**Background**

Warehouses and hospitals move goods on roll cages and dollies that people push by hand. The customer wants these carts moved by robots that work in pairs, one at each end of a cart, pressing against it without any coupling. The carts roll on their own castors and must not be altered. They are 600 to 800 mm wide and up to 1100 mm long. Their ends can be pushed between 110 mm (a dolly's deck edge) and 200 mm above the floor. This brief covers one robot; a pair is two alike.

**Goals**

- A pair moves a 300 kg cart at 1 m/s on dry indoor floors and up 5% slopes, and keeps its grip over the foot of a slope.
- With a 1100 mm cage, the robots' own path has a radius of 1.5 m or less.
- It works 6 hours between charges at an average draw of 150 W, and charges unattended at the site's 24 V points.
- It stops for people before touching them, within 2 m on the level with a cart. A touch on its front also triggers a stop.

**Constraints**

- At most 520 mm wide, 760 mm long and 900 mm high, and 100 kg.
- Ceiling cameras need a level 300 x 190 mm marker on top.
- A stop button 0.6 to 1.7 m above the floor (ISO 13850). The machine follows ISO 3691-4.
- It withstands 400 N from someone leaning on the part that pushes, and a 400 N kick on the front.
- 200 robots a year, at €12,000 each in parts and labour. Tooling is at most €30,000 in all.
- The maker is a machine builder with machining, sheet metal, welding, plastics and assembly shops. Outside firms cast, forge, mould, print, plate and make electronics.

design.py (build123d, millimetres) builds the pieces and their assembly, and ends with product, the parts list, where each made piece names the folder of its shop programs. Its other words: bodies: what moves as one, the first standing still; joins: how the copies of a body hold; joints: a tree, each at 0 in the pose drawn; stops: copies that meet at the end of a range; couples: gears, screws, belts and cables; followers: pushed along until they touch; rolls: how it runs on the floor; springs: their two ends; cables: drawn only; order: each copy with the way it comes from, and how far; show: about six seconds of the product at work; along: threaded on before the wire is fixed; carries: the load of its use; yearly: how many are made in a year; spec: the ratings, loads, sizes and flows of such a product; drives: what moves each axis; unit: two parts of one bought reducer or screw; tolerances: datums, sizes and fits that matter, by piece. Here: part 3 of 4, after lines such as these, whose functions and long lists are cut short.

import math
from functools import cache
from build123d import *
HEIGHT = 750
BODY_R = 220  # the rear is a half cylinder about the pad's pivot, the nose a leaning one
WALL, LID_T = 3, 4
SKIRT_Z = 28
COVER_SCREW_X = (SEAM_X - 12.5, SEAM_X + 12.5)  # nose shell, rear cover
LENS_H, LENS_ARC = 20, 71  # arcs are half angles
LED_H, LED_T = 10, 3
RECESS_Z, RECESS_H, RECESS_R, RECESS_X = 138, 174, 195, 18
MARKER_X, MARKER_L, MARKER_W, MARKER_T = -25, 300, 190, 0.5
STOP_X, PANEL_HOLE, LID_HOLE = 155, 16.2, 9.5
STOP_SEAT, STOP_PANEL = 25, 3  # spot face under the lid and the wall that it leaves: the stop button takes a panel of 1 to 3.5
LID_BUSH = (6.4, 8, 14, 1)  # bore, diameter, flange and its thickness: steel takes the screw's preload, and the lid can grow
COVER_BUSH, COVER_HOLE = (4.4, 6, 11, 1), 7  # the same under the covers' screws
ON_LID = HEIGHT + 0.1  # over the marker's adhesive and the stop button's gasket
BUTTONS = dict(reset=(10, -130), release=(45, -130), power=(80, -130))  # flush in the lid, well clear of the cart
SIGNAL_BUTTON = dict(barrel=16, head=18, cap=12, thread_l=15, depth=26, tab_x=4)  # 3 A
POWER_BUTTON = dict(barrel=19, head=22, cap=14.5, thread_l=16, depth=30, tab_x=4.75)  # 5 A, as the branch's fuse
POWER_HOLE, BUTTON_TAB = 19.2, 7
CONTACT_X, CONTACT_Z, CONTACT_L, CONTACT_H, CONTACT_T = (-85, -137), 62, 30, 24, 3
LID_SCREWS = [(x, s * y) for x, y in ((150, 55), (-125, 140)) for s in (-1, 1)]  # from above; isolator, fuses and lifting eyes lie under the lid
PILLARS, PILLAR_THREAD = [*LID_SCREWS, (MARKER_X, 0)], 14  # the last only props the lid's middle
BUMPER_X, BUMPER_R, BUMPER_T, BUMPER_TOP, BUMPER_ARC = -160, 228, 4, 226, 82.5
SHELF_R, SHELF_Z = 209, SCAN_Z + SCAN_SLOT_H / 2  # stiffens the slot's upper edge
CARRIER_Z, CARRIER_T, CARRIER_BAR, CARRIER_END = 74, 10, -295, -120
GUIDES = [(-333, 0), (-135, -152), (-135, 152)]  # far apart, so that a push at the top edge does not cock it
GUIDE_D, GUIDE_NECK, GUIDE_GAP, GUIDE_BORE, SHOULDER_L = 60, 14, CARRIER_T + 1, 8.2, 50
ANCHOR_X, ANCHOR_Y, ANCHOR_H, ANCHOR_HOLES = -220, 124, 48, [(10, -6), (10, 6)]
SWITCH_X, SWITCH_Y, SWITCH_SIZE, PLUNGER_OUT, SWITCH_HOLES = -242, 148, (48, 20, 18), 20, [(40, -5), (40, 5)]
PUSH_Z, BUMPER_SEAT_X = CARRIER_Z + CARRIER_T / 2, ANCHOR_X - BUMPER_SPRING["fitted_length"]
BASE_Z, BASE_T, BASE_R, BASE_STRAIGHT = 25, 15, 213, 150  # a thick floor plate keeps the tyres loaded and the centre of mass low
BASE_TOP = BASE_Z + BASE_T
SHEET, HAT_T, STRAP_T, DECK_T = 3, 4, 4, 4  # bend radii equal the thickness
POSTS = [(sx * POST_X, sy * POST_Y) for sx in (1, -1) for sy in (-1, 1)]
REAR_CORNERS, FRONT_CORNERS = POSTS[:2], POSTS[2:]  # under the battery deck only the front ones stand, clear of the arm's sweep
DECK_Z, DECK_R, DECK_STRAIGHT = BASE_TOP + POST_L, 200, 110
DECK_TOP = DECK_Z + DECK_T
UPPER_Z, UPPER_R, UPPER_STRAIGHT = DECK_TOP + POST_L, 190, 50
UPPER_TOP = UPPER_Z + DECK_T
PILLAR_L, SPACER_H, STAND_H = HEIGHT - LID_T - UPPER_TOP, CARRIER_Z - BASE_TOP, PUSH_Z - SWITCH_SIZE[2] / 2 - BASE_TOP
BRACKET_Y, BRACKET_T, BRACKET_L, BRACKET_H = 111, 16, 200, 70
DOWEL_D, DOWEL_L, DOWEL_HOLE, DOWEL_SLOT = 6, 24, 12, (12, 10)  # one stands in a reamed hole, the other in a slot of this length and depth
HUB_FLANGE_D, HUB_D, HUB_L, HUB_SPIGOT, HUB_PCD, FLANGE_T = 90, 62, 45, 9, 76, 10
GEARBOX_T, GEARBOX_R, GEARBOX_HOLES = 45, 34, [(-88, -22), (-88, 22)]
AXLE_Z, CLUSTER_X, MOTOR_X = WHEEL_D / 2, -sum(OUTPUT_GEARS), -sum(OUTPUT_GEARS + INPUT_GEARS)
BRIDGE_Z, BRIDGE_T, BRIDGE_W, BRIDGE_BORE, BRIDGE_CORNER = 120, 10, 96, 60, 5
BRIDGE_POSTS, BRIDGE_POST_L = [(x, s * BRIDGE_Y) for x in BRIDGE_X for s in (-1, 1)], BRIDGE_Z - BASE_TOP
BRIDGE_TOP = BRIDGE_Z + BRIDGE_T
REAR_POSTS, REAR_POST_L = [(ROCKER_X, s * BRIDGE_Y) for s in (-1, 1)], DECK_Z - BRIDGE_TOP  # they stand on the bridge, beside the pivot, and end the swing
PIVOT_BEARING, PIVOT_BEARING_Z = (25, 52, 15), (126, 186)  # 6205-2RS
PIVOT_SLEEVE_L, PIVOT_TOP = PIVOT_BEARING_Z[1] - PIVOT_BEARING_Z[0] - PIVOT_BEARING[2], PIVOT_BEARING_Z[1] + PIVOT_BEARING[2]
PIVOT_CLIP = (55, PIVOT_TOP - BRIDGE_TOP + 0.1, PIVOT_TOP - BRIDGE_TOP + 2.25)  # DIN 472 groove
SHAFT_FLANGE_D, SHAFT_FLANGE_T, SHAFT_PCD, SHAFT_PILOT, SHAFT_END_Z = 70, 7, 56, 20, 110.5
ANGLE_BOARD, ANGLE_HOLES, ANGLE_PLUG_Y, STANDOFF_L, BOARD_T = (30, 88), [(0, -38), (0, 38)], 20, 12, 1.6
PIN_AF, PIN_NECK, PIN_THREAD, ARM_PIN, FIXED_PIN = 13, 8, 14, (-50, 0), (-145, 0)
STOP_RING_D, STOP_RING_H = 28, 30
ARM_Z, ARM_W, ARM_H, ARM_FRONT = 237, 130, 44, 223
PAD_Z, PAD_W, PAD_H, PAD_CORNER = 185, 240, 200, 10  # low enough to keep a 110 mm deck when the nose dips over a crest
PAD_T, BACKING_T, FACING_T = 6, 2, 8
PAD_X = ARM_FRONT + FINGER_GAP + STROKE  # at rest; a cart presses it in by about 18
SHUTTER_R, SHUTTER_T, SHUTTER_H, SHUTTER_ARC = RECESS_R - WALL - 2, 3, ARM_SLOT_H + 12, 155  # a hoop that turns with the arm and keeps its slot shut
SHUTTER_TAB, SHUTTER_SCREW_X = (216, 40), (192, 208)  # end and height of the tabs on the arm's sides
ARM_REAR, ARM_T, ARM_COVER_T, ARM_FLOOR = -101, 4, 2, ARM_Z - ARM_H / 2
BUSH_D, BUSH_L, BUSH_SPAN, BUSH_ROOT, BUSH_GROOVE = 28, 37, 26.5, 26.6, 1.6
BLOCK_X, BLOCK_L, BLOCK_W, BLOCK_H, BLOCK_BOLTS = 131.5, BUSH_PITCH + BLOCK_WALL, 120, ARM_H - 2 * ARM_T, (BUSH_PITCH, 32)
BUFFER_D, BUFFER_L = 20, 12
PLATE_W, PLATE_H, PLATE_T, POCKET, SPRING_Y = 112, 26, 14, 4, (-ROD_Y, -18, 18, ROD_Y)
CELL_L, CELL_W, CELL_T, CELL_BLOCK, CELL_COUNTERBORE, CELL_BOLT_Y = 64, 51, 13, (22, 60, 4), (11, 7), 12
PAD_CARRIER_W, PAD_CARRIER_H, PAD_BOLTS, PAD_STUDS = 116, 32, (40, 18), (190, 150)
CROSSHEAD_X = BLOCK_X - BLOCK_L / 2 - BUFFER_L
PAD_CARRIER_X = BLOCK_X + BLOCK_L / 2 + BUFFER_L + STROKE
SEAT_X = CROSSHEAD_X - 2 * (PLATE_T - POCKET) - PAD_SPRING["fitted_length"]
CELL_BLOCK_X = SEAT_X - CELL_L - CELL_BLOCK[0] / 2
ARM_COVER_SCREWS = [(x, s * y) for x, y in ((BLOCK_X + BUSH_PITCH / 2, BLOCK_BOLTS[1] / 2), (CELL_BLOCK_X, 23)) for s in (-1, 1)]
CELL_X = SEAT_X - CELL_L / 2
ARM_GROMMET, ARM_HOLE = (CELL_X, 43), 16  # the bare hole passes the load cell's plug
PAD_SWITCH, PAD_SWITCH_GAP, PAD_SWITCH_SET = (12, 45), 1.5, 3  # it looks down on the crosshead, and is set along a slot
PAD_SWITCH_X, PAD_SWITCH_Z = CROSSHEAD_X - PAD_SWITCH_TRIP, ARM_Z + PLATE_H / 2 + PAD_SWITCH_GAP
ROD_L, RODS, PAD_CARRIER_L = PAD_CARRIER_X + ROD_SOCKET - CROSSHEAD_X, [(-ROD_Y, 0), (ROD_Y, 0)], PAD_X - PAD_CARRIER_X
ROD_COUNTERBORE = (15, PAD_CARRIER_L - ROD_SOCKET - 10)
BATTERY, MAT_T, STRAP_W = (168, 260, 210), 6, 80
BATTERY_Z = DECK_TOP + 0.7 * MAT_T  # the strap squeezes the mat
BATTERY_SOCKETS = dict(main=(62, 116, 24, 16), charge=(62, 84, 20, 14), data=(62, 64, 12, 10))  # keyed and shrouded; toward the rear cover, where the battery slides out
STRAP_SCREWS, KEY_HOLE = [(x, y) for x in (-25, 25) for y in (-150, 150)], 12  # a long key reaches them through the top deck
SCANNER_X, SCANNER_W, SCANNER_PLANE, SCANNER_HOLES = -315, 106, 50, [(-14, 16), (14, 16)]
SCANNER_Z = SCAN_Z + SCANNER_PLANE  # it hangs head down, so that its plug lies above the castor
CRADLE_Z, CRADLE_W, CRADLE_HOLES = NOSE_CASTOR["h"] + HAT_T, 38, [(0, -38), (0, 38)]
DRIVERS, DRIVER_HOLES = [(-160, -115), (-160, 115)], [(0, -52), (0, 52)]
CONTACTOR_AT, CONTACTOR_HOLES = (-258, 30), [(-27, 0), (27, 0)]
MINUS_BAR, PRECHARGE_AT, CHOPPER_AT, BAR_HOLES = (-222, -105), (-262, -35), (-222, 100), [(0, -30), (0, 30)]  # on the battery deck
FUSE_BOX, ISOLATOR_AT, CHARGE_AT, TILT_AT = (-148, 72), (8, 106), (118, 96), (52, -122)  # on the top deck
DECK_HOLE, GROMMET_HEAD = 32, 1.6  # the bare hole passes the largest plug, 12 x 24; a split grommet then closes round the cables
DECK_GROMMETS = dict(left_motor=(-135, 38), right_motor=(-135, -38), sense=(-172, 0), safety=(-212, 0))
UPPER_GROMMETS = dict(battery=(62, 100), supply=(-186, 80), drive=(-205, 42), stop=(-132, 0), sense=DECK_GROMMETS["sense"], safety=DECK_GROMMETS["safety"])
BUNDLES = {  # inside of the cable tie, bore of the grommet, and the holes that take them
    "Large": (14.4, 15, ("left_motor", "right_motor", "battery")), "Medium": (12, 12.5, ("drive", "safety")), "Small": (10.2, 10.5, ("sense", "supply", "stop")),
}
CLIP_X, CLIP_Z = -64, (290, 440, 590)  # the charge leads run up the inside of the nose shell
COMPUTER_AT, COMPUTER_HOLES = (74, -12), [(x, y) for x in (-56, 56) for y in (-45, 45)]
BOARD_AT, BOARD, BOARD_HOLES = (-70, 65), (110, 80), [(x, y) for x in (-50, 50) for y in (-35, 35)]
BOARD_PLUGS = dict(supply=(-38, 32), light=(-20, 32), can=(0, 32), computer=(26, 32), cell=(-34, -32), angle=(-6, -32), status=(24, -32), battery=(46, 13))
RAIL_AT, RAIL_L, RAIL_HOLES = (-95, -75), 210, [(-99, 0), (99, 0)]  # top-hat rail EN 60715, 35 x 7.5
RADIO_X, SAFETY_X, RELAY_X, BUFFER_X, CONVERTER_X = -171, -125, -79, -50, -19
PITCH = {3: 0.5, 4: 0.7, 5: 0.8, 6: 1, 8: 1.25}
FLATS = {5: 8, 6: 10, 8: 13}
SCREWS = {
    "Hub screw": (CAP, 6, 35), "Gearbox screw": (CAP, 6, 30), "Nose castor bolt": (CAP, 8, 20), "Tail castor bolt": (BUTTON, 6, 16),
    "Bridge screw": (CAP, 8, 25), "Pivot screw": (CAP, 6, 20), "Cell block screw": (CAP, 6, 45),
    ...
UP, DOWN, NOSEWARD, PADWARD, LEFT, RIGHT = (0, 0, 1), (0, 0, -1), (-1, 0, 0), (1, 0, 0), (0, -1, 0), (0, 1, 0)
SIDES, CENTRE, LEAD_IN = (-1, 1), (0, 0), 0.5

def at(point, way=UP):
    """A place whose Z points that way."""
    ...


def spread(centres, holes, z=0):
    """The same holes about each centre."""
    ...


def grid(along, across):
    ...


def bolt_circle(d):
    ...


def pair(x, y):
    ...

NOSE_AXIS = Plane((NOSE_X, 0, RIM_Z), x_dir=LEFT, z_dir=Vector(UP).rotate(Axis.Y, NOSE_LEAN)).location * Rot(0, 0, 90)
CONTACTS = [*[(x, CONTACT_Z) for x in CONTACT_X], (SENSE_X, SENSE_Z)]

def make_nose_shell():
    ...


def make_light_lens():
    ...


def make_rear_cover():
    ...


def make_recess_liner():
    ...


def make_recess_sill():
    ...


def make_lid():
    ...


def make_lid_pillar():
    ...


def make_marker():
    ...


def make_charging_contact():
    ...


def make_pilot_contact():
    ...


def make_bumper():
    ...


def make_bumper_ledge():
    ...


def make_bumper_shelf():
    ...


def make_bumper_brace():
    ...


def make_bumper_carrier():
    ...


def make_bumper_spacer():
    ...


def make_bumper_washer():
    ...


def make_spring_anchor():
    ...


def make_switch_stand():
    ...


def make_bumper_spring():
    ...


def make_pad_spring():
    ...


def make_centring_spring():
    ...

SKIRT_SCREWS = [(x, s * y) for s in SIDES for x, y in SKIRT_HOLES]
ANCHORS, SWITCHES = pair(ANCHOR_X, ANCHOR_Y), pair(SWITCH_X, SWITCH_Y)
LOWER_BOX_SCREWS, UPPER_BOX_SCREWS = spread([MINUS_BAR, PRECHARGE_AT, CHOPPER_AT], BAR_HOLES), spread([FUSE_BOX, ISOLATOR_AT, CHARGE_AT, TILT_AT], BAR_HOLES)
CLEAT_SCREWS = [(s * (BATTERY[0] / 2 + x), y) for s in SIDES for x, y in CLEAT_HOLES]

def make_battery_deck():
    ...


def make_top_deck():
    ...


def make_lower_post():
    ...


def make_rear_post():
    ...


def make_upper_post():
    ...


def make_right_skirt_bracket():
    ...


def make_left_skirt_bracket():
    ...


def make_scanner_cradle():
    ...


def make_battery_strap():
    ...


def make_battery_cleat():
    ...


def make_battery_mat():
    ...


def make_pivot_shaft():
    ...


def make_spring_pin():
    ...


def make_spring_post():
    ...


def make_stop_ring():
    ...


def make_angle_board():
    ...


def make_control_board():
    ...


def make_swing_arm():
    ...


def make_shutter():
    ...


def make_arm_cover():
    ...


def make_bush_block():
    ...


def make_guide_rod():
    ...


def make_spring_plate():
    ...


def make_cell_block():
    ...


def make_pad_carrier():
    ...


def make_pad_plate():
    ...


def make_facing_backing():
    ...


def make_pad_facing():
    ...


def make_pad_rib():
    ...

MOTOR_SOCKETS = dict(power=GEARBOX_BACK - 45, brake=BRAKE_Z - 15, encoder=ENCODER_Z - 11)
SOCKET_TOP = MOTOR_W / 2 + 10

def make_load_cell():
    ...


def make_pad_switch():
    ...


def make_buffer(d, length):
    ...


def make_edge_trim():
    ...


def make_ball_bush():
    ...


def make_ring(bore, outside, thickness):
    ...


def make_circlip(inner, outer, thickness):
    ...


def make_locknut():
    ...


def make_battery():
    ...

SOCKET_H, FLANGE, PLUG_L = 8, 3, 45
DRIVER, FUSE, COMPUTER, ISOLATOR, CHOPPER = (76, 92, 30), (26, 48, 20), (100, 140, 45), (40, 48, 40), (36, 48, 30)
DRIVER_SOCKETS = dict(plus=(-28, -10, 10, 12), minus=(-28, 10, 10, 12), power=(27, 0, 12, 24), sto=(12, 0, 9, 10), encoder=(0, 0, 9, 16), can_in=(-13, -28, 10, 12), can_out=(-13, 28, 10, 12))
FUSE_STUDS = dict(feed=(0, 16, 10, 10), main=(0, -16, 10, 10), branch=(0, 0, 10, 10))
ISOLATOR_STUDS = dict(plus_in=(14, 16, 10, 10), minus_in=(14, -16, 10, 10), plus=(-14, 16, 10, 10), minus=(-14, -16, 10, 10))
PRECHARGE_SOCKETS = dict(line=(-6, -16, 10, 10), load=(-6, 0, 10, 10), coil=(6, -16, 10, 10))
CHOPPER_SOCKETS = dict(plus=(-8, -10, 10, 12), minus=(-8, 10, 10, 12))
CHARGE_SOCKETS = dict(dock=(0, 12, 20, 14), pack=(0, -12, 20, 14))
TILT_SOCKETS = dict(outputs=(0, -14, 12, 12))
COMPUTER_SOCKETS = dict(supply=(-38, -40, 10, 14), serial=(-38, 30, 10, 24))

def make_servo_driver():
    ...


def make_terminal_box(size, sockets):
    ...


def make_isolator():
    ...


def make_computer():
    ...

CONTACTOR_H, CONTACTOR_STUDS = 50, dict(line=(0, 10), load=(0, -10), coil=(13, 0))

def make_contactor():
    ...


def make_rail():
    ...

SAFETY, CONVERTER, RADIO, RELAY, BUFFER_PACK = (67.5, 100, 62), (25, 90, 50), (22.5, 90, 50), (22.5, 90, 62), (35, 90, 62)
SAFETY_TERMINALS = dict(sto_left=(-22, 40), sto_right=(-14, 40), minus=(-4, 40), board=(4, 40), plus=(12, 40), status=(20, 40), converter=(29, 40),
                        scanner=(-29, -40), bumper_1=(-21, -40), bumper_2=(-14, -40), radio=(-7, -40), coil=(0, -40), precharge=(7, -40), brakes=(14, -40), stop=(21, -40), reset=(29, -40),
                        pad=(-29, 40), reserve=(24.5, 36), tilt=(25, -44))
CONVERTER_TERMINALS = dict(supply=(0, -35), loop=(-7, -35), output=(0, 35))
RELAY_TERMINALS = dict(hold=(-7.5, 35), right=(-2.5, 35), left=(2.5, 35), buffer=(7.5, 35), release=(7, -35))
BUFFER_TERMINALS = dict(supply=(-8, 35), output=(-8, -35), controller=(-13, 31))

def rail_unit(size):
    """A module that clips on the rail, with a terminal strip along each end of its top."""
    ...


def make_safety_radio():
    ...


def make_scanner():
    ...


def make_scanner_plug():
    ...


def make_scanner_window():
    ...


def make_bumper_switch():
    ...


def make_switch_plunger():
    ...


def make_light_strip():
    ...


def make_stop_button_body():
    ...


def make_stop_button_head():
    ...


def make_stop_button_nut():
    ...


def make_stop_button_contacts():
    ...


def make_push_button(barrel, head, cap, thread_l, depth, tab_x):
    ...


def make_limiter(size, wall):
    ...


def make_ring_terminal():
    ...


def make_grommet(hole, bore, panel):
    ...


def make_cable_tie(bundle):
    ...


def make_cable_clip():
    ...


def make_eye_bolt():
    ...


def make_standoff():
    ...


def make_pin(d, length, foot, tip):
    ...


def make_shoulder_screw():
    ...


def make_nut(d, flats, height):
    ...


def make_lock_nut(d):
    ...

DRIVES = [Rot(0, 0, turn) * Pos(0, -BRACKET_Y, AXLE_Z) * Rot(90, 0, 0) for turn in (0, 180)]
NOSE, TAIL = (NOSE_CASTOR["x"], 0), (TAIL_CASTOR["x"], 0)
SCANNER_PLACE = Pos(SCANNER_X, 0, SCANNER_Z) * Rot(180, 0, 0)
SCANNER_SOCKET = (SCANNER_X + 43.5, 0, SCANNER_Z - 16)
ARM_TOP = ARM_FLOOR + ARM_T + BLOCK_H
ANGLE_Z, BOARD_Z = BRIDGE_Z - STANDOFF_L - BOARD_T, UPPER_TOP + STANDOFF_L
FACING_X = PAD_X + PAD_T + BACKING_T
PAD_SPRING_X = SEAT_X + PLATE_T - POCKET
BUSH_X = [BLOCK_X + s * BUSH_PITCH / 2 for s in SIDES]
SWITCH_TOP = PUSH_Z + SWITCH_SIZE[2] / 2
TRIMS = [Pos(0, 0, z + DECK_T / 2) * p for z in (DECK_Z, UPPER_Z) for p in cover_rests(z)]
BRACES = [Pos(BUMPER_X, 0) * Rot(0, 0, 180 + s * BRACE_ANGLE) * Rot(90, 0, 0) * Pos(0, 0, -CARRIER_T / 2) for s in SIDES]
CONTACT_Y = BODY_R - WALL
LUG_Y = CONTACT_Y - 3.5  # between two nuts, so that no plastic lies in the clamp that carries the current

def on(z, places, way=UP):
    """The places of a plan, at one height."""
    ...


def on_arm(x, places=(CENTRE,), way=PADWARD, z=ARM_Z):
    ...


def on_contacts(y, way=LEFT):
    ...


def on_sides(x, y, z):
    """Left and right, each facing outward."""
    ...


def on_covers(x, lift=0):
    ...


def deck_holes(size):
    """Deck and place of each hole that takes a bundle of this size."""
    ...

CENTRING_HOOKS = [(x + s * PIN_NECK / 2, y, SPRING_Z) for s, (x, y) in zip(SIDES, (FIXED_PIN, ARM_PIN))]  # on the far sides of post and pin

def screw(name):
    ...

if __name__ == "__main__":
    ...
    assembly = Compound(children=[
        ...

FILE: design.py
        Pos(0, 0, PIVOT_TOP + 0.15) * make_circlip(45.5, PIVOT_CLIP[0], 2),  # Pivot circlip-1
        Pos(0, 0, ARM_FLOOR) * make_pivot_shaft(),  # Pivot shaft-1
        Pos(0, 0, PIVOT_BEARING_Z[0] - 7) * make_locknut(),  # Pivot locknut-1
        Pos(0, 0, SHAFT_END_Z) * make_pin(6, 3, 0.2, 0.2),  # Angle magnet-1
        *[p * make_standoff() for p in on(BRIDGE_Z, ANGLE_HOLES, DOWN)],  # Angle board standoff
        Pos(0, 0, ANGLE_Z) * make_angle_board(),  # Angle board-1
        *[p * screw("Angle board screw, nylon patch") for p in on(ANGLE_Z, ANGLE_HOLES, DOWN)],  # Angle board screw, nylon patch
        at((*ARM_PIN, ARM_FLOOR), DOWN) * make_spring_pin(),  # Spring pin-1
        Pos(*ARM_PIN, ARM_FLOOR + ARM_T) * screw("Spring pin screw, thread lock"),  # Spring pin screw, thread lock-1
        Pos(*FIXED_PIN, BASE_TOP) * make_spring_post(),  # Spring post-1
        at((*FIXED_PIN, BASE_Z), DOWN) * screw("Spring post screw, thread lock"),  # Spring post screw, thread lock-1
        at(CENTRING_HOOKS[0], PADWARD) * make_centring_spring(),  # Centring spring-1
        *[p * screw("Bridge screw") for p in on(BRIDGE_TOP, BRIDGE_POSTS) + on(BRIDGE_Z, REAR_POSTS, DOWN)],  # Bridge screw

        Pos(0, 0, ARM_FLOOR) * make_swing_arm(),  # Swing arm-1
        *[p * screw("Arm screw, thread lock") for p in on(ARM_FLOOR + ARM_T, bolt_circle(SHAFT_PCD))],  # Arm screw, thread lock
        *[p * make_bush_block() for p in on_arm(BLOCK_X)],  # Bush block
        *[p * screw("Bush block screw, thread lock") for p in on(ARM_FLOOR, spread([(BLOCK_X, 0)], grid(*BLOCK_BOLTS)), DOWN)],  # Bush block screw, thread lock
        *[p * make_ball_bush() for x in BUSH_X for p in on_arm(x - BUSH_L / 2, RODS)],  # Ball bush
        *[p * make_circlip(BUSH_ROOT, 34, 1.5) for x in BUSH_X for s in SIDES for p in on_arm(x + s * (BUSH_SPAN / 2 - 1.55), RODS, (s, 0, 0))],  # Bush circlip
        *[p * make_buffer(BUFFER_D, BUFFER_L) for s in SIDES for p in on_arm(BLOCK_X + s * BLOCK_L / 2, way=(s, 0, 0))],  # Buffer
        *[p * make_guide_rod() for p in on_arm(CROSSHEAD_X, RODS)],  # Guide rod
        *[p * make_spring_plate() for p in on_arm(CROSSHEAD_X, way=NOSEWARD) + on_arm(SEAT_X)],  # Spring plate
        *[p * make_pad_carrier() for p in on_arm(PAD_CARRIER_X)],  # Pad carrier
        *[p * screw("Rod screw, thread lock") for p in on_arm(CROSSHEAD_X - PLATE_T + POCKET, RODS, NOSEWARD) + on_arm(PAD_X - ROD_COUNTERBORE[1], RODS)],  # Rod screw, thread lock
        *[p * make_pad_spring() for p in on_arm(PAD_SPRING_X, [(y, 0) for y in SPRING_Y])],  # Pad spring
        Pos(CELL_X, 0, ARM_Z) * make_load_cell(),  # Load cell-1
        *[p * screw("Seat screw, thread lock") for p in on_arm(SEAT_X + PLATE_T)],  # Seat screw, thread lock
        *[p * make_cell_block() for p in on_arm(CELL_BLOCK_X)],  # Cell block
        *[p * screw("Cell screw, thread lock") for p in on_arm(CELL_BLOCK_X - CELL_BLOCK[0] / 2, way=NOSEWARD)],  # Cell screw, thread lock
        *[p * screw("Cell block screw") for p in on(ARM_TOP - CELL_COUNTERBORE[1], pair(CELL_BLOCK_X, CELL_BOLT_Y))],  # Cell block screw
        *[p * make_lock_nut(6) for p in on(ARM_FLOOR, pair(CELL_BLOCK_X, CELL_BOLT_Y), DOWN)],  # Cell block nut
        Pos(0, 0, ARM_TOP) * make_arm_cover(),  # Arm cover-1
        Pos(*ARM_GROMMET, ARM_TOP + ARM_COVER_T) * make_grommet(ARM_HOLE, 8, ARM_COVER_T),  # Arm grommet-1
        Pos(PAD_SWITCH_X, 0, PAD_SWITCH_Z) * make_pad_switch(),  # Pad switch-1
        *[Pos(PAD_SWITCH_X, 0, z) * make_nut(PAD_SWITCH[0], 17, 4) for z in (ARM_TOP - 4, ARM_TOP + ARM_COVER_T)],  # Pad switch nut
        Pos(0, 0, ARM_Z) * make_shutter(),  # Shutter-1

        *[p * screw("Shutter screw, thread lock") for x in SHUTTER_SCREW_X for p in on_sides(x, ARM_W / 2 + SHUTTER_T, ARM_Z)],  # Shutter screw, thread lock
        *[p * screw("Arm cover screw, thread lock") for p in on(ARM_TOP + ARM_COVER_T, ARM_COVER_SCREWS)],  # Arm cover screw, thread lock
        *[p * make_pad_plate() for p in on_arm(PAD_X, z=PAD_Z)],  # Pad plate
        *[p * screw("Pad screw, thread lock") for p in on_arm(PAD_X + PAD_T, grid(*PAD_BOLTS))],  # Pad screw, thread lock
        *[p * make_facing_backing() for p in on_arm(PAD_X + PAD_T, z=PAD_Z)],  # Facing backing
        *[p * make_pin(5, 25, 0, 0.6) for p in on_arm(FACING_X, grid(*PAD_STUDS), NOSEWARD, PAD_Z)],  # Facing stud
        *[p * make_pad_facing() for p in on_arm(FACING_X, z=PAD_Z)],  # Pad facing
        *[p * make_pad_rib() for p in on_arm(PAD_X - PAD_T, [(s * PAD_STUDS[0] / 2, 0) for s in SIDES], z=PAD_Z)],  # Pad rib
        *[p * make_lock_nut(5) for p in on_arm(PAD_X - PAD_T, grid(*PAD_STUDS), NOSEWARD, PAD_Z)],  # Facing nut

        Pos(*NOSE, CRADLE_Z) * make_scanner_cradle(),  # Scanner cradle-1
        *[p * screw("Cradle screw, thread lock") for p in on(CRADLE_Z + SHEET, spread([NOSE], CRADLE_HOLES))],  # Cradle screw, thread lock
        SCANNER_PLACE * make_scanner(),  # Safety laser scanner-1
        SCANNER_PLACE * make_scanner_window(),  # Scanner window-1
        at(SCANNER_SOCKET, PADWARD) * make_scanner_plug(),  # Scanner plug-1
        *[at((SCANNER_X + x, s * (SCANNER_W / 2 + SHEET), SCANNER_Z - z), (0, s, 0)) * screw("Scanner screw, thread lock") for s in SIDES for x, z in SCANNER_HOLES],  # Scanner screw, thread lock
        *[p * make_spring_anchor() for p in on(BASE_TOP, ANCHORS)],  # Spring anchor
        *[p * screw("Anchor screw") for p in on(BASE_TOP + ANCHOR_H, spread(ANCHORS, ANCHOR_HOLES))],  # Anchor screw
        *[p * make_switch_stand() for p in on(BASE_TOP, SWITCHES)],  # Switch stand
        *[p * make_bumper_switch() for p in on(BASE_TOP + STAND_H, SWITCHES)],  # Bumper switch
        *[p * make_switch_plunger() for p in on(PUSH_Z, SWITCHES, PADWARD)],  # Switch plunger
        *[p * screw("Switch screw") for p in on(SWITCH_TOP, spread(SWITCHES, SWITCH_HOLES))],  # Switch screw
        *[p * make_bumper_spring() for p in on(PUSH_Z, pair(BUMPER_SEAT_X, ANCHOR_Y), PADWARD)],  # Bumper spring
        *[p * make_bumper_spacer() for p in on(BASE_TOP, GUIDES)],  # Bumper spacer
        Pos(BUMPER_X, 0, SKIRT_Z) * make_bumper(),  # Bumper-1
        Pos(BUMPER_X, 0, BUMPER_TOP - BUMPER_T) * make_bumper_ledge(),  # Bumper ledge-1
        Pos(BUMPER_X, 0, SHELF_Z) * make_bumper_shelf(),  # Bumper shelf-1
        *[p * make_bumper_brace() for p in BRACES],  # Bumper brace
        Pos(BUMPER_X, 0, CARRIER_Z) * make_bumper_carrier(),  # Bumper carrier-1
        *[p * make_bumper_washer() for p in on(CARRIER_Z + GUIDE_GAP, GUIDES)],  # Bumper washer
        *[p * make_shoulder_screw() for p in on(BASE_TOP, GUIDES)],  # Shoulder screw, thread lock
        Pos(0, 0, BASE_TOP) * make_left_skirt_bracket(),  # Left skirt bracket-1
        Pos(0, 0, BASE_TOP) * make_right_skirt_bracket(),  # Right skirt bracket-1
        *[p * screw("Skirt bracket screw, thread lock") for p in on(BASE_TOP + DECK_T, SKIRT_SCREWS)],  # Skirt bracket screw, thread lock

        *[p * make_lower_post() for p in on(BASE_TOP, FRONT_CORNERS)],  # Lower post
        *[p * screw("Post screw, thread lock") for p in on(BASE_Z, FRONT_CORNERS + BRIDGE_POSTS, DOWN)],  # Post screw, thread lock
        *[p * make_rear_post() for p in on(BRIDGE_TOP, REAR_POSTS)],  # Rear post
        *[p * make_stop_ring() for p in on(ARM_Z - STOP_RING_H / 2, REAR_POSTS)],  # Stop ring
        Pos(0, 0, DECK_Z) * make_battery_deck(),  # Battery deck-1
        *[p * screw("Deck screw, thread lock") for p in on(DECK_TOP, REAR_POSTS)],  # Deck screw, thread lock
        *[p * make_upper_post() for p in on(DECK_TOP, POSTS)],  # Upper post
        *[p * make_lock_nut(8) for p in on(DECK_Z, REAR_CORNERS, DOWN)],  # Upper post nut
        Pos(0, 0, DECK_TOP) * make_battery_mat(),  # Battery mat-1
        *[Rot(0, 0, turn) * Pos(BATTERY[0] / 2, 0, DECK_TOP) * make_battery_cleat() for turn in (180, 0)],  # Battery cleat
        *[p * screw("Cleat screw, thread lock") for p in on(DECK_TOP + SHEET, CLEAT_SCREWS)],  # Cleat screw, thread lock
        Pos(0, 0, BATTERY_Z) * make_battery(),  # Battery-1
        Pos(0, 0, DECK_TOP) * make_battery_strap(),  # Battery strap-1
        *[p * screw("Strap screw, thread lock") for p in on(DECK_TOP + STRAP_T, STRAP_SCREWS)],  # Strap screw, thread lock
        *[p * make_servo_driver() for p in on(DECK_TOP, DRIVERS)],  # Servo driver
        *[p * screw("Driver screw, thread lock") for p in on(DECK_TOP + FLANGE, spread(DRIVERS, DRIVER_HOLES))],  # Driver screw, thread lock
        Pos(*CONTACTOR_AT, DECK_TOP) * make_contactor(),  # Contactor-1
        *[p * screw("Contactor screw, thread lock") for p in on(DECK_TOP + FLANGE, spread([CONTACTOR_AT], CONTACTOR_HOLES))],  # Contactor screw, thread lock
        Pos(*PRECHARGE_AT, DECK_TOP) * make_terminal_box(FUSE, PRECHARGE_SOCKETS),  # Precharge relay-1
        Pos(*CHOPPER_AT, DECK_TOP) * make_terminal_box(CHOPPER, CHOPPER_SOCKETS),  # Brake chopper-1
        Pos(*MINUS_BAR, DECK_TOP) * make_terminal_box(FUSE, FUSE_STUDS),  # Minus terminal bar-1
        Pos(*FUSE_BOX, UPPER_TOP) * make_terminal_box(FUSE, FUSE_STUDS),  # Fuse box-1
        Pos(*ISOLATOR_AT, UPPER_TOP) * make_isolator(),  # Battery isolator-1
        Pos(*CHARGE_AT, UPPER_TOP) * make_terminal_box(FUSE, CHARGE_SOCKETS),  # Charge connector-1
        Pos(*TILT_AT, UPPER_TOP) * make_terminal_box(FUSE, TILT_SOCKETS),  # Safety inclinometer-1
        *[p * screw("Terminal screw, thread lock") for p in on(DECK_TOP + FLANGE, LOWER_BOX_SCREWS) + on(UPPER_TOP + FLANGE, UPPER_BOX_SCREWS)],  # Terminal screw, thread lock

        Pos(0, 0, UPPER_Z) * make_top_deck(),  # Top deck-1
        *[p * make_edge_trim() for p in TRIMS],  # Edge trim
        *[p * make_grommet(DECK_HOLE, BUNDLES["Large"][1], DECK_T) for _, p in deck_holes("Large")],  # Large grommet
        *[p * make_grommet(DECK_HOLE, BUNDLES["Medium"][1], DECK_T) for _, p in deck_holes("Medium")],  # Medium grommet
        *[p * make_grommet(DECK_HOLE, BUNDLES["Small"][1], DECK_T) for _, p in deck_holes("Small")],  # Small grommet
        *[p * Pos(0, 0, GROMMET_HEAD) * make_cable_tie(BUNDLES["Large"][0]) for _, p in deck_holes("Large")],  # Large cable tie
        *[p * Pos(0, 0, GROMMET_HEAD) * make_cable_tie(BUNDLES["Medium"][0]) for _, p in deck_holes("Medium")],  # Medium cable tie
        *[p * Pos(0, 0, GROMMET_HEAD) * make_cable_tie(BUNDLES["Small"][0]) for _, p in deck_holes("Small")],  # Small cable tie
        *[p * make_eye_bolt() for p in on(UPPER_TOP, POSTS)],  # Lifting eye, thread lock
        Pos(*COMPUTER_AT, UPPER_TOP) * make_computer(),  # Computer-1
        *[p * screw("Computer screw, thread lock") for p in on(UPPER_TOP + FLANGE, spread([COMPUTER_AT], COMPUTER_HOLES))],  # Computer screw, thread lock
        *[p * make_standoff() for p in on(UPPER_TOP, spread([BOARD_AT], BOARD_HOLES))],  # Control board standoff
        Pos(*BOARD_AT, BOARD_Z) * make_control_board(),  # Control board-1
        *[p * screw("Control board screw, nylon patch") for p in on(BOARD_Z + BOARD_T, spread([BOARD_AT], BOARD_HOLES))],  # Control board screw, nylon patch
        Pos(*RAIL_AT, UPPER_TOP) * make_rail(),  # Mounting rail-1
        *[p * screw("Rail screw, thread lock") for p in on(UPPER_TOP + 1, spread([RAIL_AT], RAIL_HOLES))],  # Rail screw, thread lock
        Pos(SAFETY_X, RAIL_AT[1], UPPER_TOP) * rail_unit(SAFETY),  # Safety controller-1
        Pos(CONVERTER_X, RAIL_AT[1], UPPER_TOP) * rail_unit(CONVERTER),  # Converter-1
        Pos(RADIO_X, RAIL_AT[1], UPPER_TOP) * make_safety_radio(),  # Safety radio-1
        Pos(RELAY_X, RAIL_AT[1], UPPER_TOP) * rail_unit(RELAY),  # Brake relay-1
        Pos(BUFFER_X, RAIL_AT[1], UPPER_TOP) * rail_unit(BUFFER_PACK),  # Buffer module-1

        Location() * make_nose_shell(),  # Nose shell-1
        Location() * make_light_lens(),  # Light lens-1
        Location() * make_light_strip(),  # LED strip-1
        *[p * make_charging_contact() for p in on_contacts(BODY_R, RIGHT)[:2]],  # Charging contact
        on_contacts(BODY_R, RIGHT)[2] * make_pilot_contact(),  # Pilot contact-1
        *[p * make_pin(5, 20, 0, 0.6) for p in on_contacts(BODY_R + CONTACT_T)],  # Contact stud
        *[p * make_ring(5.3, 10, 1) for p in on_contacts(CONTACT_Y)],  # Contact washer
        *[p * make_nut(5, FLATS[5], 2.5) for p in on_contacts(CONTACT_Y - 1)],  # Contact thin nut
        *[p * make_ring_terminal() for p in on_contacts(LUG_Y)[:2]],  # Ring terminal
        on_contacts(LUG_Y)[2] * make_ring_terminal(),  # Pilot terminal-1
        *[p * make_lock_nut(5) for p in on_contacts(LUG_Y - 1)],  # Contact nut
        *[at((CLIP_X, CONTACT_Y, z), LEFT) * make_cable_clip() for z in CLIP_Z],  # Cable clip
        *[p * make_limiter(COVER_BUSH, WALL) for x in COVER_SCREW_X for p in on_covers(x)],  # Cover bush
        *[p * screw("Nose shell screw, nylon patch") for p in on_covers(COVER_SCREW_X[0], COVER_BUSH[3])],  # Nose shell screw, nylon patch
        Pos(0, 0, HEIGHT) * make_lid(),  # Lid-1
        Pos(MARKER_X, 0, ON_LID) * make_marker(),  # Marker-1
        *[p * make_lid_pillar() for p in on(UPPER_TOP, PILLARS)],  # Lid pillar
        *[p * screw("Pillar screw, thread lock") for p in on(UPPER_Z, PILLARS, DOWN)],  # Pillar screw, thread lock
        *[p * make_limiter(LID_BUSH, LID_T) for p in on(HEIGHT, LID_SCREWS)],  # Lid bush
        *[p * screw("Lid screw, nylon patch") for p in on(HEIGHT + LID_BUSH[3], LID_SCREWS)],  # Lid screw, nylon patch
        Pos(*BUTTONS["power"], HEIGHT) * make_push_button(**POWER_BUTTON),  # Power switch-1
        at((*BUTTONS["power"], HEIGHT - LID_T), DOWN) * make_nut(19, 22, 3),  # Power switch nut-1
        Pos(*BUTTONS["reset"], HEIGHT) * make_push_button(**SIGNAL_BUTTON),  # Reset button-1
        Pos(*BUTTONS["release"], HEIGHT) * make_push_button(**SIGNAL_BUTTON),  # Brake release button-1
        *[p * make_nut(16, 18, 3) for p in on(HEIGHT - LID_T, (BUTTONS["reset"], BUTTONS["release"]), DOWN)],  # Button nut
        Pos(STOP_X, 0, ON_LID) * make_stop_button_body(),  # Emergency stop body-1
        Pos(STOP_X, 0, ON_LID) * make_stop_button_head(),  # Emergency stop head-1
        Pos(STOP_X, 0, HEIGHT - STOP_PANEL + 2) * make_stop_button_nut(),  # Emergency stop nut-1
        Pos(STOP_X, 0, ON_LID) * make_stop_button_contacts(),  # Emergency stop contacts-1
        Location() * make_rear_cover(),  # Rear cover-1
        Pos(0, 0, RECESS_Z) * make_recess_liner(),  # Recess liner-1
        *[Pos(0, 0, z) * make_recess_sill() for z in (RECESS_Z - WALL, RECESS_Z + RECESS_H)],  # Recess sill
        *[p * screw("Rear cover screw, nylon patch") for p in on_covers(COVER_SCREW_X[1], COVER_BUSH[3])],  # Rear cover screw, nylon patch
    ])


# Harness


def route(d, *corners, body="frame"):
    """A cable's way through these corners, each rounded to three and a half diameters."""
    points = [Vector(c) for c in corners]
    ways = [(b - a).normalized() for a, b in zip(points, points[1:])]
    stations = [(points[0], ways[0])]
    for p, a, b in zip(points[1:], ways, ways[1:]):
        back = 3.5 * d * math.tan(math.radians(a.get_angle(b)) / 2)
        stations += [(p - a * back, a), (p + b * back, b)]
    return [[body, [round(v, 2) for v in p], [round(v, 4) for v in way]] for p, way in (*stations, (points[-1], ways[-1]))]


def lead(d, colour, *corners):
    return {"d": d, "finish": f"{colour} rubber", "through": route(d, *corners)}


def over(start, *stops):
    """From a terminal straight up, then level to each (place, height) and up or down to the next height; the last place is a terminal."""
    corners, here = [start], start
    for place, z in stops:
        corners += [(*here[:2], z), (*place[:2], z)]
        here = place
    return [*corners, here]


def down_to(terminal, z):
    return [(*terminal[:2], z), terminal]


def beside(place, x=0, y=0):
    return (place[0] + x, place[1] + y, *place[2:])


def sockets(place, table, z):
    return {name: (place[0] + x, place[1] + y, z) for name, (x, y, *_) in table.items()}


def from_lid(start, end, low, high):
    """Down from a button, across, and up over the modules to a terminal."""
    return [start, (*start[:2], low), *over((start[0], start[1] + 34, low), (end, high))]


def from_battery(socket, x, in_hole, end, z):
    """From a contact of the battery's socket up through the top deck, clear of the strap."""
    start, hole = beside(PACK[socket], x), beside(HOLES["battery"], *in_hole)
    return [start, (*start[:2], 570), *over((*hole, 595), (end, z))]


def from_contact(k, x, z):
    """From a charging contact up the nose shell's clips. It is unplugged on the top deck, and lifts off with the shell."""
    lug = LUGS[k]
    return [lug, (*lug[:2], 130), *over((CLIP_X + 0.55 * x, lug[1], 250), (beside(CHARGE["dock"], x), z))]


PACK = sockets(CENTRE, BATTERY_SOCKETS, BATTERY_Z + BATTERY[2] + SOCKET_H)
MAIN = sockets(ISOLATOR_AT, ISOLATOR_STUDS, UPPER_TOP + ISOLATOR[2] + SOCKET_H)
FUSES, CHARGE, TILT = (sockets(place, table, UPPER_TOP + FUSE[2] + SOCKET_H) for place, table in ((FUSE_BOX, FUSE_STUDS), (CHARGE_AT, CHARGE_SOCKETS), (TILT_AT, TILT_SOCKETS)))
MINUS, PRECHARGE = (sockets(place, table, DECK_TOP + FUSE[2] + SOCKET_H) for place, table in ((MINUS_BAR, FUSE_STUDS), (PRECHARGE_AT, PRECHARGE_SOCKETS)))
SHUNT = sockets(CHOPPER_AT, CHOPPER_SOCKETS, DECK_TOP + CHOPPER[2] + SOCKET_H)
K1 = sockets(CONTACTOR_AT, CONTACTOR_STUDS, DECK_TOP + CONTACTOR_H + SOCKET_H)
RIGHT_DRIVER, LEFT_DRIVER = (sockets(place, DRIVER_SOCKETS, DECK_TOP + DRIVER[2] + SOCKET_H) for place in DRIVERS)  # each stands on the side of its motor's far end
LEFT_MOTOR, RIGHT_MOTOR = ({name: tuple((drive * Pos(MOTOR_X, SOCKET_TOP, z)).position) for name, z in MOTOR_SOCKETS.items()} for drive in DRIVES)
PLUGS = sockets(BOARD_AT, BOARD_PLUGS, BOARD_Z + BOARD_T)
PORTS = sockets(COMPUTER_AT, COMPUTER_SOCKETS, UPPER_TOP + COMPUTER[2] + SOCKET_H)
SAFE, VOLTS, BRAKES, RESERVE, LINK = (sockets((x, RAIL_AT[1]), table, UPPER_TOP + size[2] + SOCKET_H) for x, table, size in (
    (SAFETY_X, SAFETY_TERMINALS, SAFETY), (CONVERTER_X, CONVERTER_TERMINALS, CONVERTER), (RELAY_X, RELAY_TERMINALS, RELAY),
    (BUFFER_X, BUFFER_TERMINALS, BUFFER_PACK), (RADIO_X, dict(controller=(0, 35)), RADIO)))
TABS = sockets(CENTRE, BUTTONS, HEIGHT - SIGNAL_BUTTON["depth"] - BUTTON_TAB) | dict(power=(*BUTTONS["power"], HEIGHT - POWER_BUTTON["depth"] - BUTTON_TAB))
SWITCH_PLUGS = [(x + 14, y, SWITCH_TOP + SOCKET_H) for x, y in SWITCHES]
SCANNER_LEAD = beside(SCANNER_SOCKET, PLUG_L)
LUGS = [(x, LUG_Y - 2.6, z + 18) for x, z in CONTACTS]
STRIP_END = tuple((NOSE_AXIS * Rot(0, 0, 182 - LENS_ARC) * Pos(BODY_R - WALL - LED_T, 0, -23)).position)
HOLES = DECK_GROMMETS | UPPER_GROMMETS
ANGLE_PLUG = (3 - ANGLE_BOARD[0] / 2, ANGLE_PLUG_Y, ANGLE_Z + BOARD_T + 2)
PAD_PLUG = (PAD_SWITCH_X, 0, PAD_SWITCH_Z + PAD_SWITCH[1])
IN_HOLE = dict(power=(3.5, 0), brake=(-3, -3), encoder=(-3, 3))  # three cables side by side in a grommet
MOTOR_LEADS = dict(power=(7, "orange", 402), brake=(4, "black", 440), encoder=(5, "green", 420))  # diameter, colour, z of the level run over the battery deck


def motor_lead(name, motor, hole, z, by, end, *onward):
    """From the motor on the rocker, level under the centring spring, up through the battery deck, and on to its driver or, for a brake, to the top deck."""
    d, colour, top = MOTOR_LEADS[name]
    x, y = beside(hole, IN_HOLE[name][0], IN_HOLE[name][1] * math.copysign(1, hole[1]))
    cable = lead(d, colour, motor[name], (*motor[name][:2], z), *[(*p, z) for p in by], *over((x, y, z), (end, top), *onward))
    for station in cable["through"][:3]:
        station[0] = "rocker"
    return cable


# Supply rails
#   Battery, 25.6 V: fused at 60 A inside the pack. 6 mm2 from its keyed socket through the two-pole isolator, the 40 A fuse and the contactor; 4 mm2 on to each servo driver (11 A rated, 20 A peak).
#     The precharge relay fills the drivers through 22 ohm before the contactor closes, once at switching on. The safety controller holds both coils and reads the contactor's mirror contact.
#     The drivers stay on the battery through a stop and brake into it; the chopper takes that energy above 29.7 V, if the pack is full or cut off, and so keeps the 24 V units under their 30 V.
#   Control, 25.6 V: the 5 A fuse and the power switch feed the safety controller's terminals, and from there radio, brakes, converter, buffer module and control board (2.6 A).
#     If it fails, the buffer module keeps safety controller, radio and brakes alive until the robot stands.
#   12 V, 2.5 A: the converter feeds the computer. 3.3 V is made on the control board, by way of 5 V, for load cell, angle board and controller.
#   Charge, 29.2 V, 20 A: 4 mm2 from the contacts through the charge connector to the battery's own port, which is fused at 25 A.
#     The pack closes that port only while the pilot contact finds the dock's resistor and the control board asks for charge. Once it has cut itself off as flat, the pilot contact alone closes it.
# Loads and inputs
#   Each motor and encoder has its own cable to its servo driver. CAN runs from the control board through both drivers, and by a short stub to the battery: charge, current, temperature, dock.
#   Both brakes hang on the brake relay, which only the safety controller's output holds in; no driver and no turning motor can keep them open.
#   Emergency stop, scanner, bumper switches, pad switch and inclinometer are two-channel inputs of the safety controller. Each driver has a cable from it for quick stop, safe torque off and safe speed.
#   The controller's six safe outputs: two to each driver's safe torque off, the contactor, the brake relay. Its signal outputs: two quick stops, precharge, status, and two that choose the scanner's field.
#   The safety radio hangs on the controller's safety bus, and carries four signals each way within 50 ms: stop, ramp not kept, pad pressed, downhill. A lost link is a stop on both robots.
#   Load cell, angle board, LED strip and the computer's RS-232 line plug into the control board. A status line tells it of a stop.
# Safe speeds
#   Nose first on the level or uphill, the drives' full 1.18 m/s: the scanner's field is 2 m long, as its beam meets a 5% slope 2.4 m ahead.
#   While either inclinometer reads over 1.5% downhill, 0.3 m/s. Downhill is nose down for the leader and nose up for the follower.
#   Only a lone robot at 0.15 m/s, as at the dock, may mute the scanner. A pressed pad locks the field on, at least 0.3 m past the bumper, as a cart's ramp is longer than the bumper's travel.
#   Pad first, 0.05 m/s until the pad switch opens, and then a stop, under 100 N. The full push is allowed once both pads have stayed pressed for 3 s, one cart's length apart.
#   A pad switch that closes again under way is a stop.
# Stops
#   With a cart, every stop is of category 1, the emergency stop and the bumper too. The leader slows at 0.5 m/s2, or 0.2 downhill, which its tyres can give a 300 kg cart.
#   The follower keeps 50 N on its pad, and so slows with the cart; its speed is watched against the same ramp. At standstill torque goes off and the brakes close, until reset.
#   If a ramp is not kept, torque goes off on both. The leader's brakes close at once; the follower coasts against the cart, and closes its own at standstill or after 6 s.
#   Without a cart a robot slows at 2 m/s2.
#   While the brake release button is held, the relay feeds the brakes from the buffer module and torque stays off: a stopped or flat robot can be pushed by hand.
CABLES = [
    lead(5, "red", *from_battery("main", 6, (2.7, 3.4), MAIN["plus_in"], 706)),
    lead(5, "black", *from_battery("main", -6, (-2.7, 3.4), MAIN["minus_in"], 696)),
    lead(5, "red", *over(MAIN["plus"], (beside(MAIN["plus"], -100), 708))[:3], *down_to(FUSES["feed"], 708)),
    lead(5, "black", *over(MAIN["minus"], (beside(HOLES["supply"], y=2.55), 716), (MINUS["main"], 490))),
    lead(5, "red", *over(FUSES["main"], (beside(HOLES["supply"], y=-2.55), 678), (beside(K1["line"], y=1.5), 515))),
    lead(2.6, "red", *over(beside(K1["line"], -1, -2.5), (PRECHARGE["line"], 425))),
    lead(2.6, "red", *over(beside(K1["load"], -3), (PRECHARGE["load"], 405))),
    lead(4.2, "red", *over(beside(K1["load"], 1, -2.2), (RIGHT_DRIVER["plus"], 414))),
    lead(4.2, "red", *over(beside(K1["load"], 1, 2.2), (beside(LEFT_DRIVER["plus"], 2.2), 435))),
    lead(4.2, "black", *over(beside(MINUS["feed"], y=-2.2), (RIGHT_DRIVER["minus"], 390))),
    lead(4.2, "black", *over(beside(MINUS["feed"], y=2.2), (LEFT_DRIVER["minus"], 404))[:2], (-199, -20, 404), (-199, 100, 404), *down_to(beside(LEFT_DRIVER["minus"], 2.2), 404)),
    lead(2.6, "red", *over(SHUNT["plus"], (beside(LEFT_DRIVER["plus"], -3), 386))),
    lead(2.6, "black", *over(SHUNT["minus"], (beside(LEFT_DRIVER["minus"], -3), 386))),
    motor_lead("power", LEFT_MOTOR, HOLES["left_motor"], 142, [], LEFT_DRIVER["power"]),
    motor_lead("brake", LEFT_MOTOR, HOLES["left_motor"], 131, [], beside(HOLES["stop"], 2.1, 2.1), (BRAKES["left"], 722)),
    motor_lead("encoder", LEFT_MOTOR, HOLES["left_motor"], 135, [], LEFT_DRIVER["encoder"]),
    motor_lead("power", RIGHT_MOTOR, HOLES["right_motor"], 148, [(50, -56), (-70, -56)], RIGHT_DRIVER["power"]),
    motor_lead("brake", RIGHT_MOTOR, HOLES["right_motor"], 137, [(40, -66), (-100, -66)], beside(HOLES["stop"], 2.1, -2.1), (BRAKES["right"], 714)),
    motor_lead("encoder", RIGHT_MOTOR, HOLES["right_motor"], 137, [(30, -78), (-115, -78)], RIGHT_DRIVER["encoder"]),
    lead(4, "violet", PACK["data"], (*PACK["data"][:2], 565), *[(*beside(HOLES["battery"], -1.4, -4.6), z) for z in (605, 662)], (35, 72, 662), *down_to(PLUGS["battery"], 662)),
    lead(5, "violet", *over(PLUGS["can"], (beside(HOLES["drive"], 3.5), 684), (RIGHT_DRIVER["can_in"], 450))),
    lead(5, "violet", *over(RIGHT_DRIVER["can_out"], (LEFT_DRIVER["can_in"], 395))[:2], (-192, 0, 395), (*LEFT_DRIVER["can_in"][:2], 395), LEFT_DRIVER["can_in"]),
    lead(4, "yellow", *over(SAFE["sto_left"], (beside(HOLES["stop"], -2.1, 2.1), 720), (LEFT_DRIVER["sto"], 460))),
    lead(4, "yellow", *over(SAFE["sto_right"], (beside(HOLES["stop"], -2.1, -2.1), 713), (RIGHT_DRIVER["sto"], 460))),
    lead(2.6, "red", *from_lid(beside(TABS["power"], POWER_BUTTON["tab_x"]), FUSES["branch"], 700, 740)),
    lead(2.6, "red", *from_lid(beside(TABS["power"], -POWER_BUTTON["tab_x"]), SAFE["plus"], 700, 736)),
    lead(2.6, "black", *over(beside(MAIN["minus"], 2, -4), (SAFE["minus"], 728))),
    lead(4, "grey", *over(SAFE["converter"], (VOLTS["supply"], 720))),
    lead(4, "grey", *over(VOLTS["loop"], (RESERVE["supply"], 714))),
    lead(4, "grey", *over(RESERVE["output"], (BRAKES["buffer"], 714))),
    lead(4, "grey", *over(RESERVE["controller"], (SAFE["reserve"], 726))),
    lead(4, "grey", *over(SAFE["board"], (PLUGS["supply"], 734))),
    lead(4, "grey", *over(VOLTS["output"], (PORTS["supply"], 704))),
    lead(4, "grey", *over(PLUGS["computer"], (PORTS["serial"], 706))),
    lead(4, "grey", *over(SAFE["status"], (PLUGS["status"], 730))),
    lead(4, "yellow", *over(SAFE["coil"], (beside(HOLES["drive"], -2, 3), 730), (K1["coil"], 480))),
    lead(4, "yellow", *over(SAFE["precharge"], (beside(HOLES["drive"], -2, -3), 724), (PRECHARGE["coil"], 465))),
    lead(4, "yellow", *over(SAFE["brakes"], (BRAKES["hold"], 714))),
    lead(4, "yellow", *over(SAFE["radio"], (LINK["controller"], 714))),
    lead(4, "yellow", *down_to(TILT["outputs"], 672)[::-1], *[(*beside(SAFE["tilt"], y=-30)[:2], z) for z in (672, 714)], *down_to(SAFE["tilt"], 714)),
    lead(5, "yellow", (STOP_X, 0, ON_LID - 28), (STOP_X, 0, 690), (115, 0, 690), (70, 0, 726), (*SAFE["stop"][:2], 726), SAFE["stop"]),
    lead(4, "yellow", *from_lid(TABS["reset"], SAFE["reset"], 690, 732)),
    lead(4, "yellow", *from_lid(TABS["release"], BRAKES["release"], 690, 726)),
    lead(5, "yellow", SCANNER_LEAD, beside(SCANNER_LEAD, 22), (SCANNER_LEAD[0] + 22, 0, 200), *over((*beside(HOLES["safety"], -3.2), 260), (SAFE["scanner"], 738))),
    lead(4, "yellow", *over(SWITCH_PLUGS[0], (beside(HOLES["safety"], 0.5, -3.6), 280), (SAFE["bumper_1"], 724))),
    lead(4, "yellow", *over(SWITCH_PLUGS[1], (beside(HOLES["safety"], 0.5, 3.6), 280), (SAFE["bumper_2"], 730))),
    lead(4, "grey", ANGLE_PLUG, beside(ANGLE_PLUG, -8), (-42, ANGLE_PLUG_Y, 116.5), (-90, ANGLE_PLUG_Y, 123), (-150, ANGLE_PLUG_Y, 123), *over((*beside(HOLES["sense"], -3), 123), (PLUGS["angle"], 668))),
    {"d": 4, "finish": "yellow rubber", "through":  # the pad switch's lead crosses over the pivot's axis
        route(4, PAD_PLUG, (PAD_SWITCH_X, 0, 314), (20, 0, 314), body="pad swing")
        + route(4, (-30, 12, 314), (-100, 12, 314), (-150, 12, 296), (-185, 12, 296), *over((*beside(HOLES["safety"], 3.8), 296), (SAFE["pad"], 714)))},

    {"d": 3.5, "finish": "grey rubber", "through":  # the load cell's lead loops over the pivot
        route(3.5, (CELL_X, CELL_W / 2 + 3, ARM_Z), (*ARM_GROMMET, ARM_Z), (*ARM_GROMMET, 290), (0, 15, 295), body="pad swing")
        + route(3.5, (-20, -30, 300), (-80, -20, 300), *over((*beside(HOLES["sense"], 3), 300), (PLUGS["cell"], 658)))},
    lead(4, "white", *over(PLUGS["light"], (STRIP_END, 690))[:2], (STRIP_END[0] + 8, STRIP_END[1] - 25, STRIP_END[2]), STRIP_END),
    lead(4.2, "red", *from_contact(0, 7, 690)),
    lead(4.2, "black", *from_contact(1, -7, 700)),
    lead(2.6, "white", *from_contact(2, 0, 695)),
    lead(4.2, "red", *from_battery("charge", 6, (4.4, -1.4), beside(CHARGE["pack"], -6), 675)),
    lead(4.2, "black", *from_battery("charge", -6, (-4.7, -1.3), beside(CHARGE["pack"], 6), 687)),
    lead(2.6, "white", *from_battery("charge", 0, (2.3, -4.9), CHARGE["pack"], 680)),
]


# Pieces


def made(material, finish, *names):
    return {name: {"folder": name.lower().replace(" ", "_"), "material": material, "finish": finish} for name in names}


def bought(what, material, finish, grams, *threads, **more):
    return {"bought": what, "material": material, "finish": finish, "grams": grams, **({"threads": list(threads)} if threads else {}), **more}


def thread(male, d, start, end, pitch=None):
    """Between two points, or between two heights on the piece's own axis."""
    start, end = (list(p) if isinstance(p, tuple) else [0, 0, p] for p in (start, end))
    return {"male": male, "d": d, "pitch": pitch or PITCH[d], "from": start, "to": end}


GEAR_MOTOR = "brushless servo motor 24 V 200 W, 0.64 N m, 3000 rpm, with flat hollow-shaft gearbox 20:1, spring brake 1.3 N m and 1000 line encoder"
NOSE_CASTOR_UNIT = "swivel castor, top plate 77 x 67, 75 x 25 polyurethane, 75 kg"
TAIL_CASTOR_UNIT = "swivel castor, top plate 60 x 60, 50 x 20 polyurethane, 80 kg"
SCANNER_UNIT = "safety laser scanner 24 V 4 W, 270 degrees, 3 m protective field, two OSSD outputs"
SWITCH_UNIT = "plunger limit switch, 2 NC, positive opening, trips at 2 mm, 18 mm travel"
STOP_UNIT = "emergency stop button 16 mm, 30 mm head, twist release, 2 NC"
STANDOFF = bought("male-female hexagon standoff M3 x 12 + 6, 5.5 across flats, brass", "brass", "brass", 2.7, thread(True, 3, -0.75, -6), thread(False, 3, STANDOFF_L, 6))

PIECES = {
    **made("ABS", "black plastic", "Nose shell", "Rear cover", "Recess liner", "Recess sill", "Lid", "Bumper", "Bumper ledge", "Bumper shelf", "Bumper brace", "Bumper carrier"),
    **made("ABS", "white plastic", "Marker"),
    **made("acrylic", "#e6e4f5 plastic", "Light lens"),
    **made("copper", "copper", "Charging contact"),
    **made("copper", "nickel", "Pilot contact"),
    **made("acetal (POM)", "black plastic", "Bumper spacer", "Bumper washer"),
    **made("PA12", "black plastic", "Spring anchor"),
    **made("spring steel", "spring steel", "Bumper spring", "Pad spring", "Centring spring"),
    **made("mild steel S235", "black paint", "Base plate", "Rocker plate", "Lower post", "Rear post", "Arm cover", "Shutter", "Nose castor bracket", "Scanner cradle"),
    **made("mild steel S235", "zinc steel", "Battery deck", "Top deck", "Tail castor bracket", "Battery cleat"),
    **made("structural steel S355", "black paint", "Swing arm"),
    **made("structural steel S355", "zinc steel", "Left skirt bracket", "Right skirt bracket", "Battery strap"),
    **made("free-cutting steel 11SMnPb30", "zinc steel", "Upper post", "Bridge post"),
    **made("aluminium 6061-T6", "aluminium", "Drive bracket", "Hub housing", "Pivot bridge", "Pivot housing", "Pivot sleeve", "Bush block", "Spring plate", "Cell block", "Lid pillar", "Pivot spacer", "Switch stand"),
    **made("aluminium 6061-T6", "black paint", "Pad carrier", "Pad plate", "Pad rib"),
    **made("aluminium 5052-H32", "black paint", "Facing backing"),
    **made("steel C45", "blackened steel", "Axle", "Wheel core"),
    **made("stainless steel 303", "stainless steel", "Pivot shaft", "Axle sleeve", "Wheel cap", "Spring pin", "Spring post"),
    **made("hardened shaft steel", "ground steel", "Guide rod"),
    **made("alloy steel 42CrMo4", "blackened steel", "Rocker pin"),
    **made("TPU", "black rubber", "Tyre"),
    **made("rubber", "black rubber", "Pad facing", "Stop ring"),
    **made("foam", "black rubber", "Battery mat"),
    **made("FR4", "green", "Angle board", "Control board"),
    **{name: {"bought": f"{standard} M{d}x{length}", "finish": "blackened steel"} for name, (standard, d, length) in SCREWS.items()},
    "Dowel": {"bought": f"ISO2338 {DOWEL_D}x{DOWEL_L}"},
    "Keeper washer": bought("large washer ISO7093 M4, 12 x 1, zinc steel", "mild steel", "zinc steel", 0.77),
    "Rocker bush": bought("flanged composite bush 8 x 10 x 9.5, flange 15", "mild steel strip with sintered bronze and PTFE lining", "tin", 2.75),
    "Wheel bearing outer ring": {"bought": "BEARING 6204"},
    "Wheel bearing inner ring": {"bought": "BEARING 6204"},
    "Pivot bearing outer ring": {"bought": "BEARING 6205"},
    "Pivot bearing inner ring": {"bought": "BEARING 6205"},
    "Angle magnet": bought("neodymium disc magnet 6 x 3, magnetised across its diameter", "steel", "nickel", 0.6),
    "Nose castor nut": {"bought": "ISO7040 M8", "finish": "blackened steel"},
    "Tail castor nut": {"bought": "ISO7040 M6"},
    "Cell block nut": {"bought": "ISO7040 M6"},
    "Upper post nut": {"bought": "ISO7040 M8"},
    "Contact thin nut": {"bought": "ISO4035 M5"},
    "Facing nut": {"bought": "ISO7040 M5", "finish": "blackened steel"},
    "Contact nut": {"bought": "ISO7040 M5"},
    "Facing stud": {"bought": "STUD M5x25"},
    "Contact stud": {"bought": "STUD M5x20"},
    "Contact washer": {"bought": "ISO7089 M5"},
    "Angle board standoff": STANDOFF,
    "Control board standoff": STANDOFF,
    **{f"{size} grommet": bought(f"split snap-in nylon grommet for a {DECK_HOLE} mm hole, {bore} bore, 4 mm panel", "PA6", "black plastic", 3, flexible=True) for size, (_, bore, _) in BUNDLES.items()},
    "Arm grommet": bought(f"split snap-in nylon grommet for a {ARM_HOLE} mm hole, 8 bore, 2 mm panel", "PA6", "black plastic", 0.5, flexible=True),
    **{f"{size} cable tie": bought(f"cable tie 3.6 x 140, nylon, 180 N, closed to {d}", "PA6", "black plastic", 0.3, flexible=True) for size, (d, _, _) in BUNDLES.items()},
    "Hub circlip": bought("bore circlip DIN 472 47 x 1.75, groove 49.5 x 1.85", "spring steel", "blackened steel", 6.5, flexible=True),
    "Pivot circlip": bought("bore circlip DIN 472 52 x 2, groove 55 x 2.15", "spring steel", "blackened steel", 9, flexible=True),
    "Bush circlip": bought("shaft circlip DIN 471 28 x 1.5, groove 26.6 x 1.6", "spring steel", "blackened steel", 2.7, flexible=True),
    "Shaft seal": bought("rotary shaft seal 25 x 40 x 7, type A, nbr", "rubber", "black rubber", 11),
    "Gearbox key": bought("parallel key DIN6885 A 6 x 6 x 32, steel C45", "steel C45", "bright steel", 8.7),
    "Wheel key": bought("parallel key DIN6885 A 6 x 6 x 20, steel C45", "steel C45", "bright steel", 5.3),
    "Pivot locknut": bought("self-locking bearing locknut KM5, M25 x 1.5", "steel", "bright steel", 32, thread(False, 25, 0, 7, 1.5)),
    "Shoulder screw, thread lock": bought("shoulder screw 8 x 50, M6, ISO 7379, 12.9", "alloy steel 12.9", "blackened steel", 27, thread(True, 6, -2.6, -11)),
    "Lifting eye, thread lock": bought("eye bolt DIN580 M8, 140 kg, steel C15E, zinc-plated", "forged steel C15E", "zinc steel", 47, thread(True, 8, -13, 0)),
    "Lid bush": bought("flanged compression limiter for M6, 8 x 4, flange 14 x 1", "steel", "blackened steel", 1.5),
    "Cover bush": bought("flanged compression limiter for M4, 6 x 3, flange 11 x 1", "steel", "blackened steel", 0.9),
    "Edge trim": bought("rubber edge trim, EPDM, U section 8 x 12 for 4 mm sheet, 26 long", "rubber", "black rubber", 1.8),
    "Cable clip": bought("self-adhesive nylon cable clip 18 x 18", "PA6", "black plastic", 1),
    "Ball bush": bought("linear ball bush 16 x 28 x 37, standard, 774 N", "bearing steel", "ground steel", 69),
    "Buffer": bought("urethane buffer 20 x 12 with M6 stud", "rubber", "black rubber", 11, thread(True, 6, 0, -10)),
    "Rocker buffer": bought("urethane buffer 20 x 5 with M6 stud", "rubber", "black rubber", 8, thread(True, 6, 0, -10)),
    "Gearbox case": bought(GEAR_MOTOR, "aluminium", "grey paint", 1000, *[thread(False, 6, (x, y, -BRACKET_T), (x, y, -BRACKET_T - 16)) for x, y in bolt_circle(HUB_PCD) + GEARBOX_HOLES]),
    "Gearbox output": bought(GEAR_MOTOR, "steel", "bright steel", 310),
    "Gearbox cluster": bought(GEAR_MOTOR, "steel", "bright steel", 170),
    "Motor stator": bought(GEAR_MOTOR, "steel", "black paint", 850),
    "Motor rotor": bought(GEAR_MOTOR, "steel", "bright steel", 330),
    "Motor brake": bought(GEAR_MOTOR, "steel", "zinc steel", 400),
    "Motor encoder": bought(GEAR_MOTOR, "PA6", "black plastic", 70),
    "Nose castor plate": bought(NOSE_CASTOR_UNIT, "steel", "zinc steel", 153),
    "Nose castor fork": bought(NOSE_CASTOR_UNIT, "steel", "zinc steel", 194),
    "Nose castor wheel": bought(NOSE_CASTOR_UNIT, "rubber", "grey", 87),
    "Tail castor plate": bought(TAIL_CASTOR_UNIT, "steel", "zinc steel", 86),
    "Tail castor fork": bought(TAIL_CASTOR_UNIT, "steel", "zinc steel", 93),
    "Tail castor wheel": bought(TAIL_CASTOR_UNIT, "rubber", "grey", 33),
    "Pad switch": bought("inductive safety switch M12 x 45, 24 V, flush, 2 mm on aluminium, PL d, two OSSD outputs", "stainless steel 304", "stainless steel", 22, thread(True, PAD_SWITCH[0], 0.5, PAD_SWITCH[1] - 5, 1)),
    "Pad switch nut": bought("sensor nut M12 x 1, 17 across flats", "brass", "nickel", 4.5, thread(False, PAD_SWITCH[0], 0, 4, 1)),
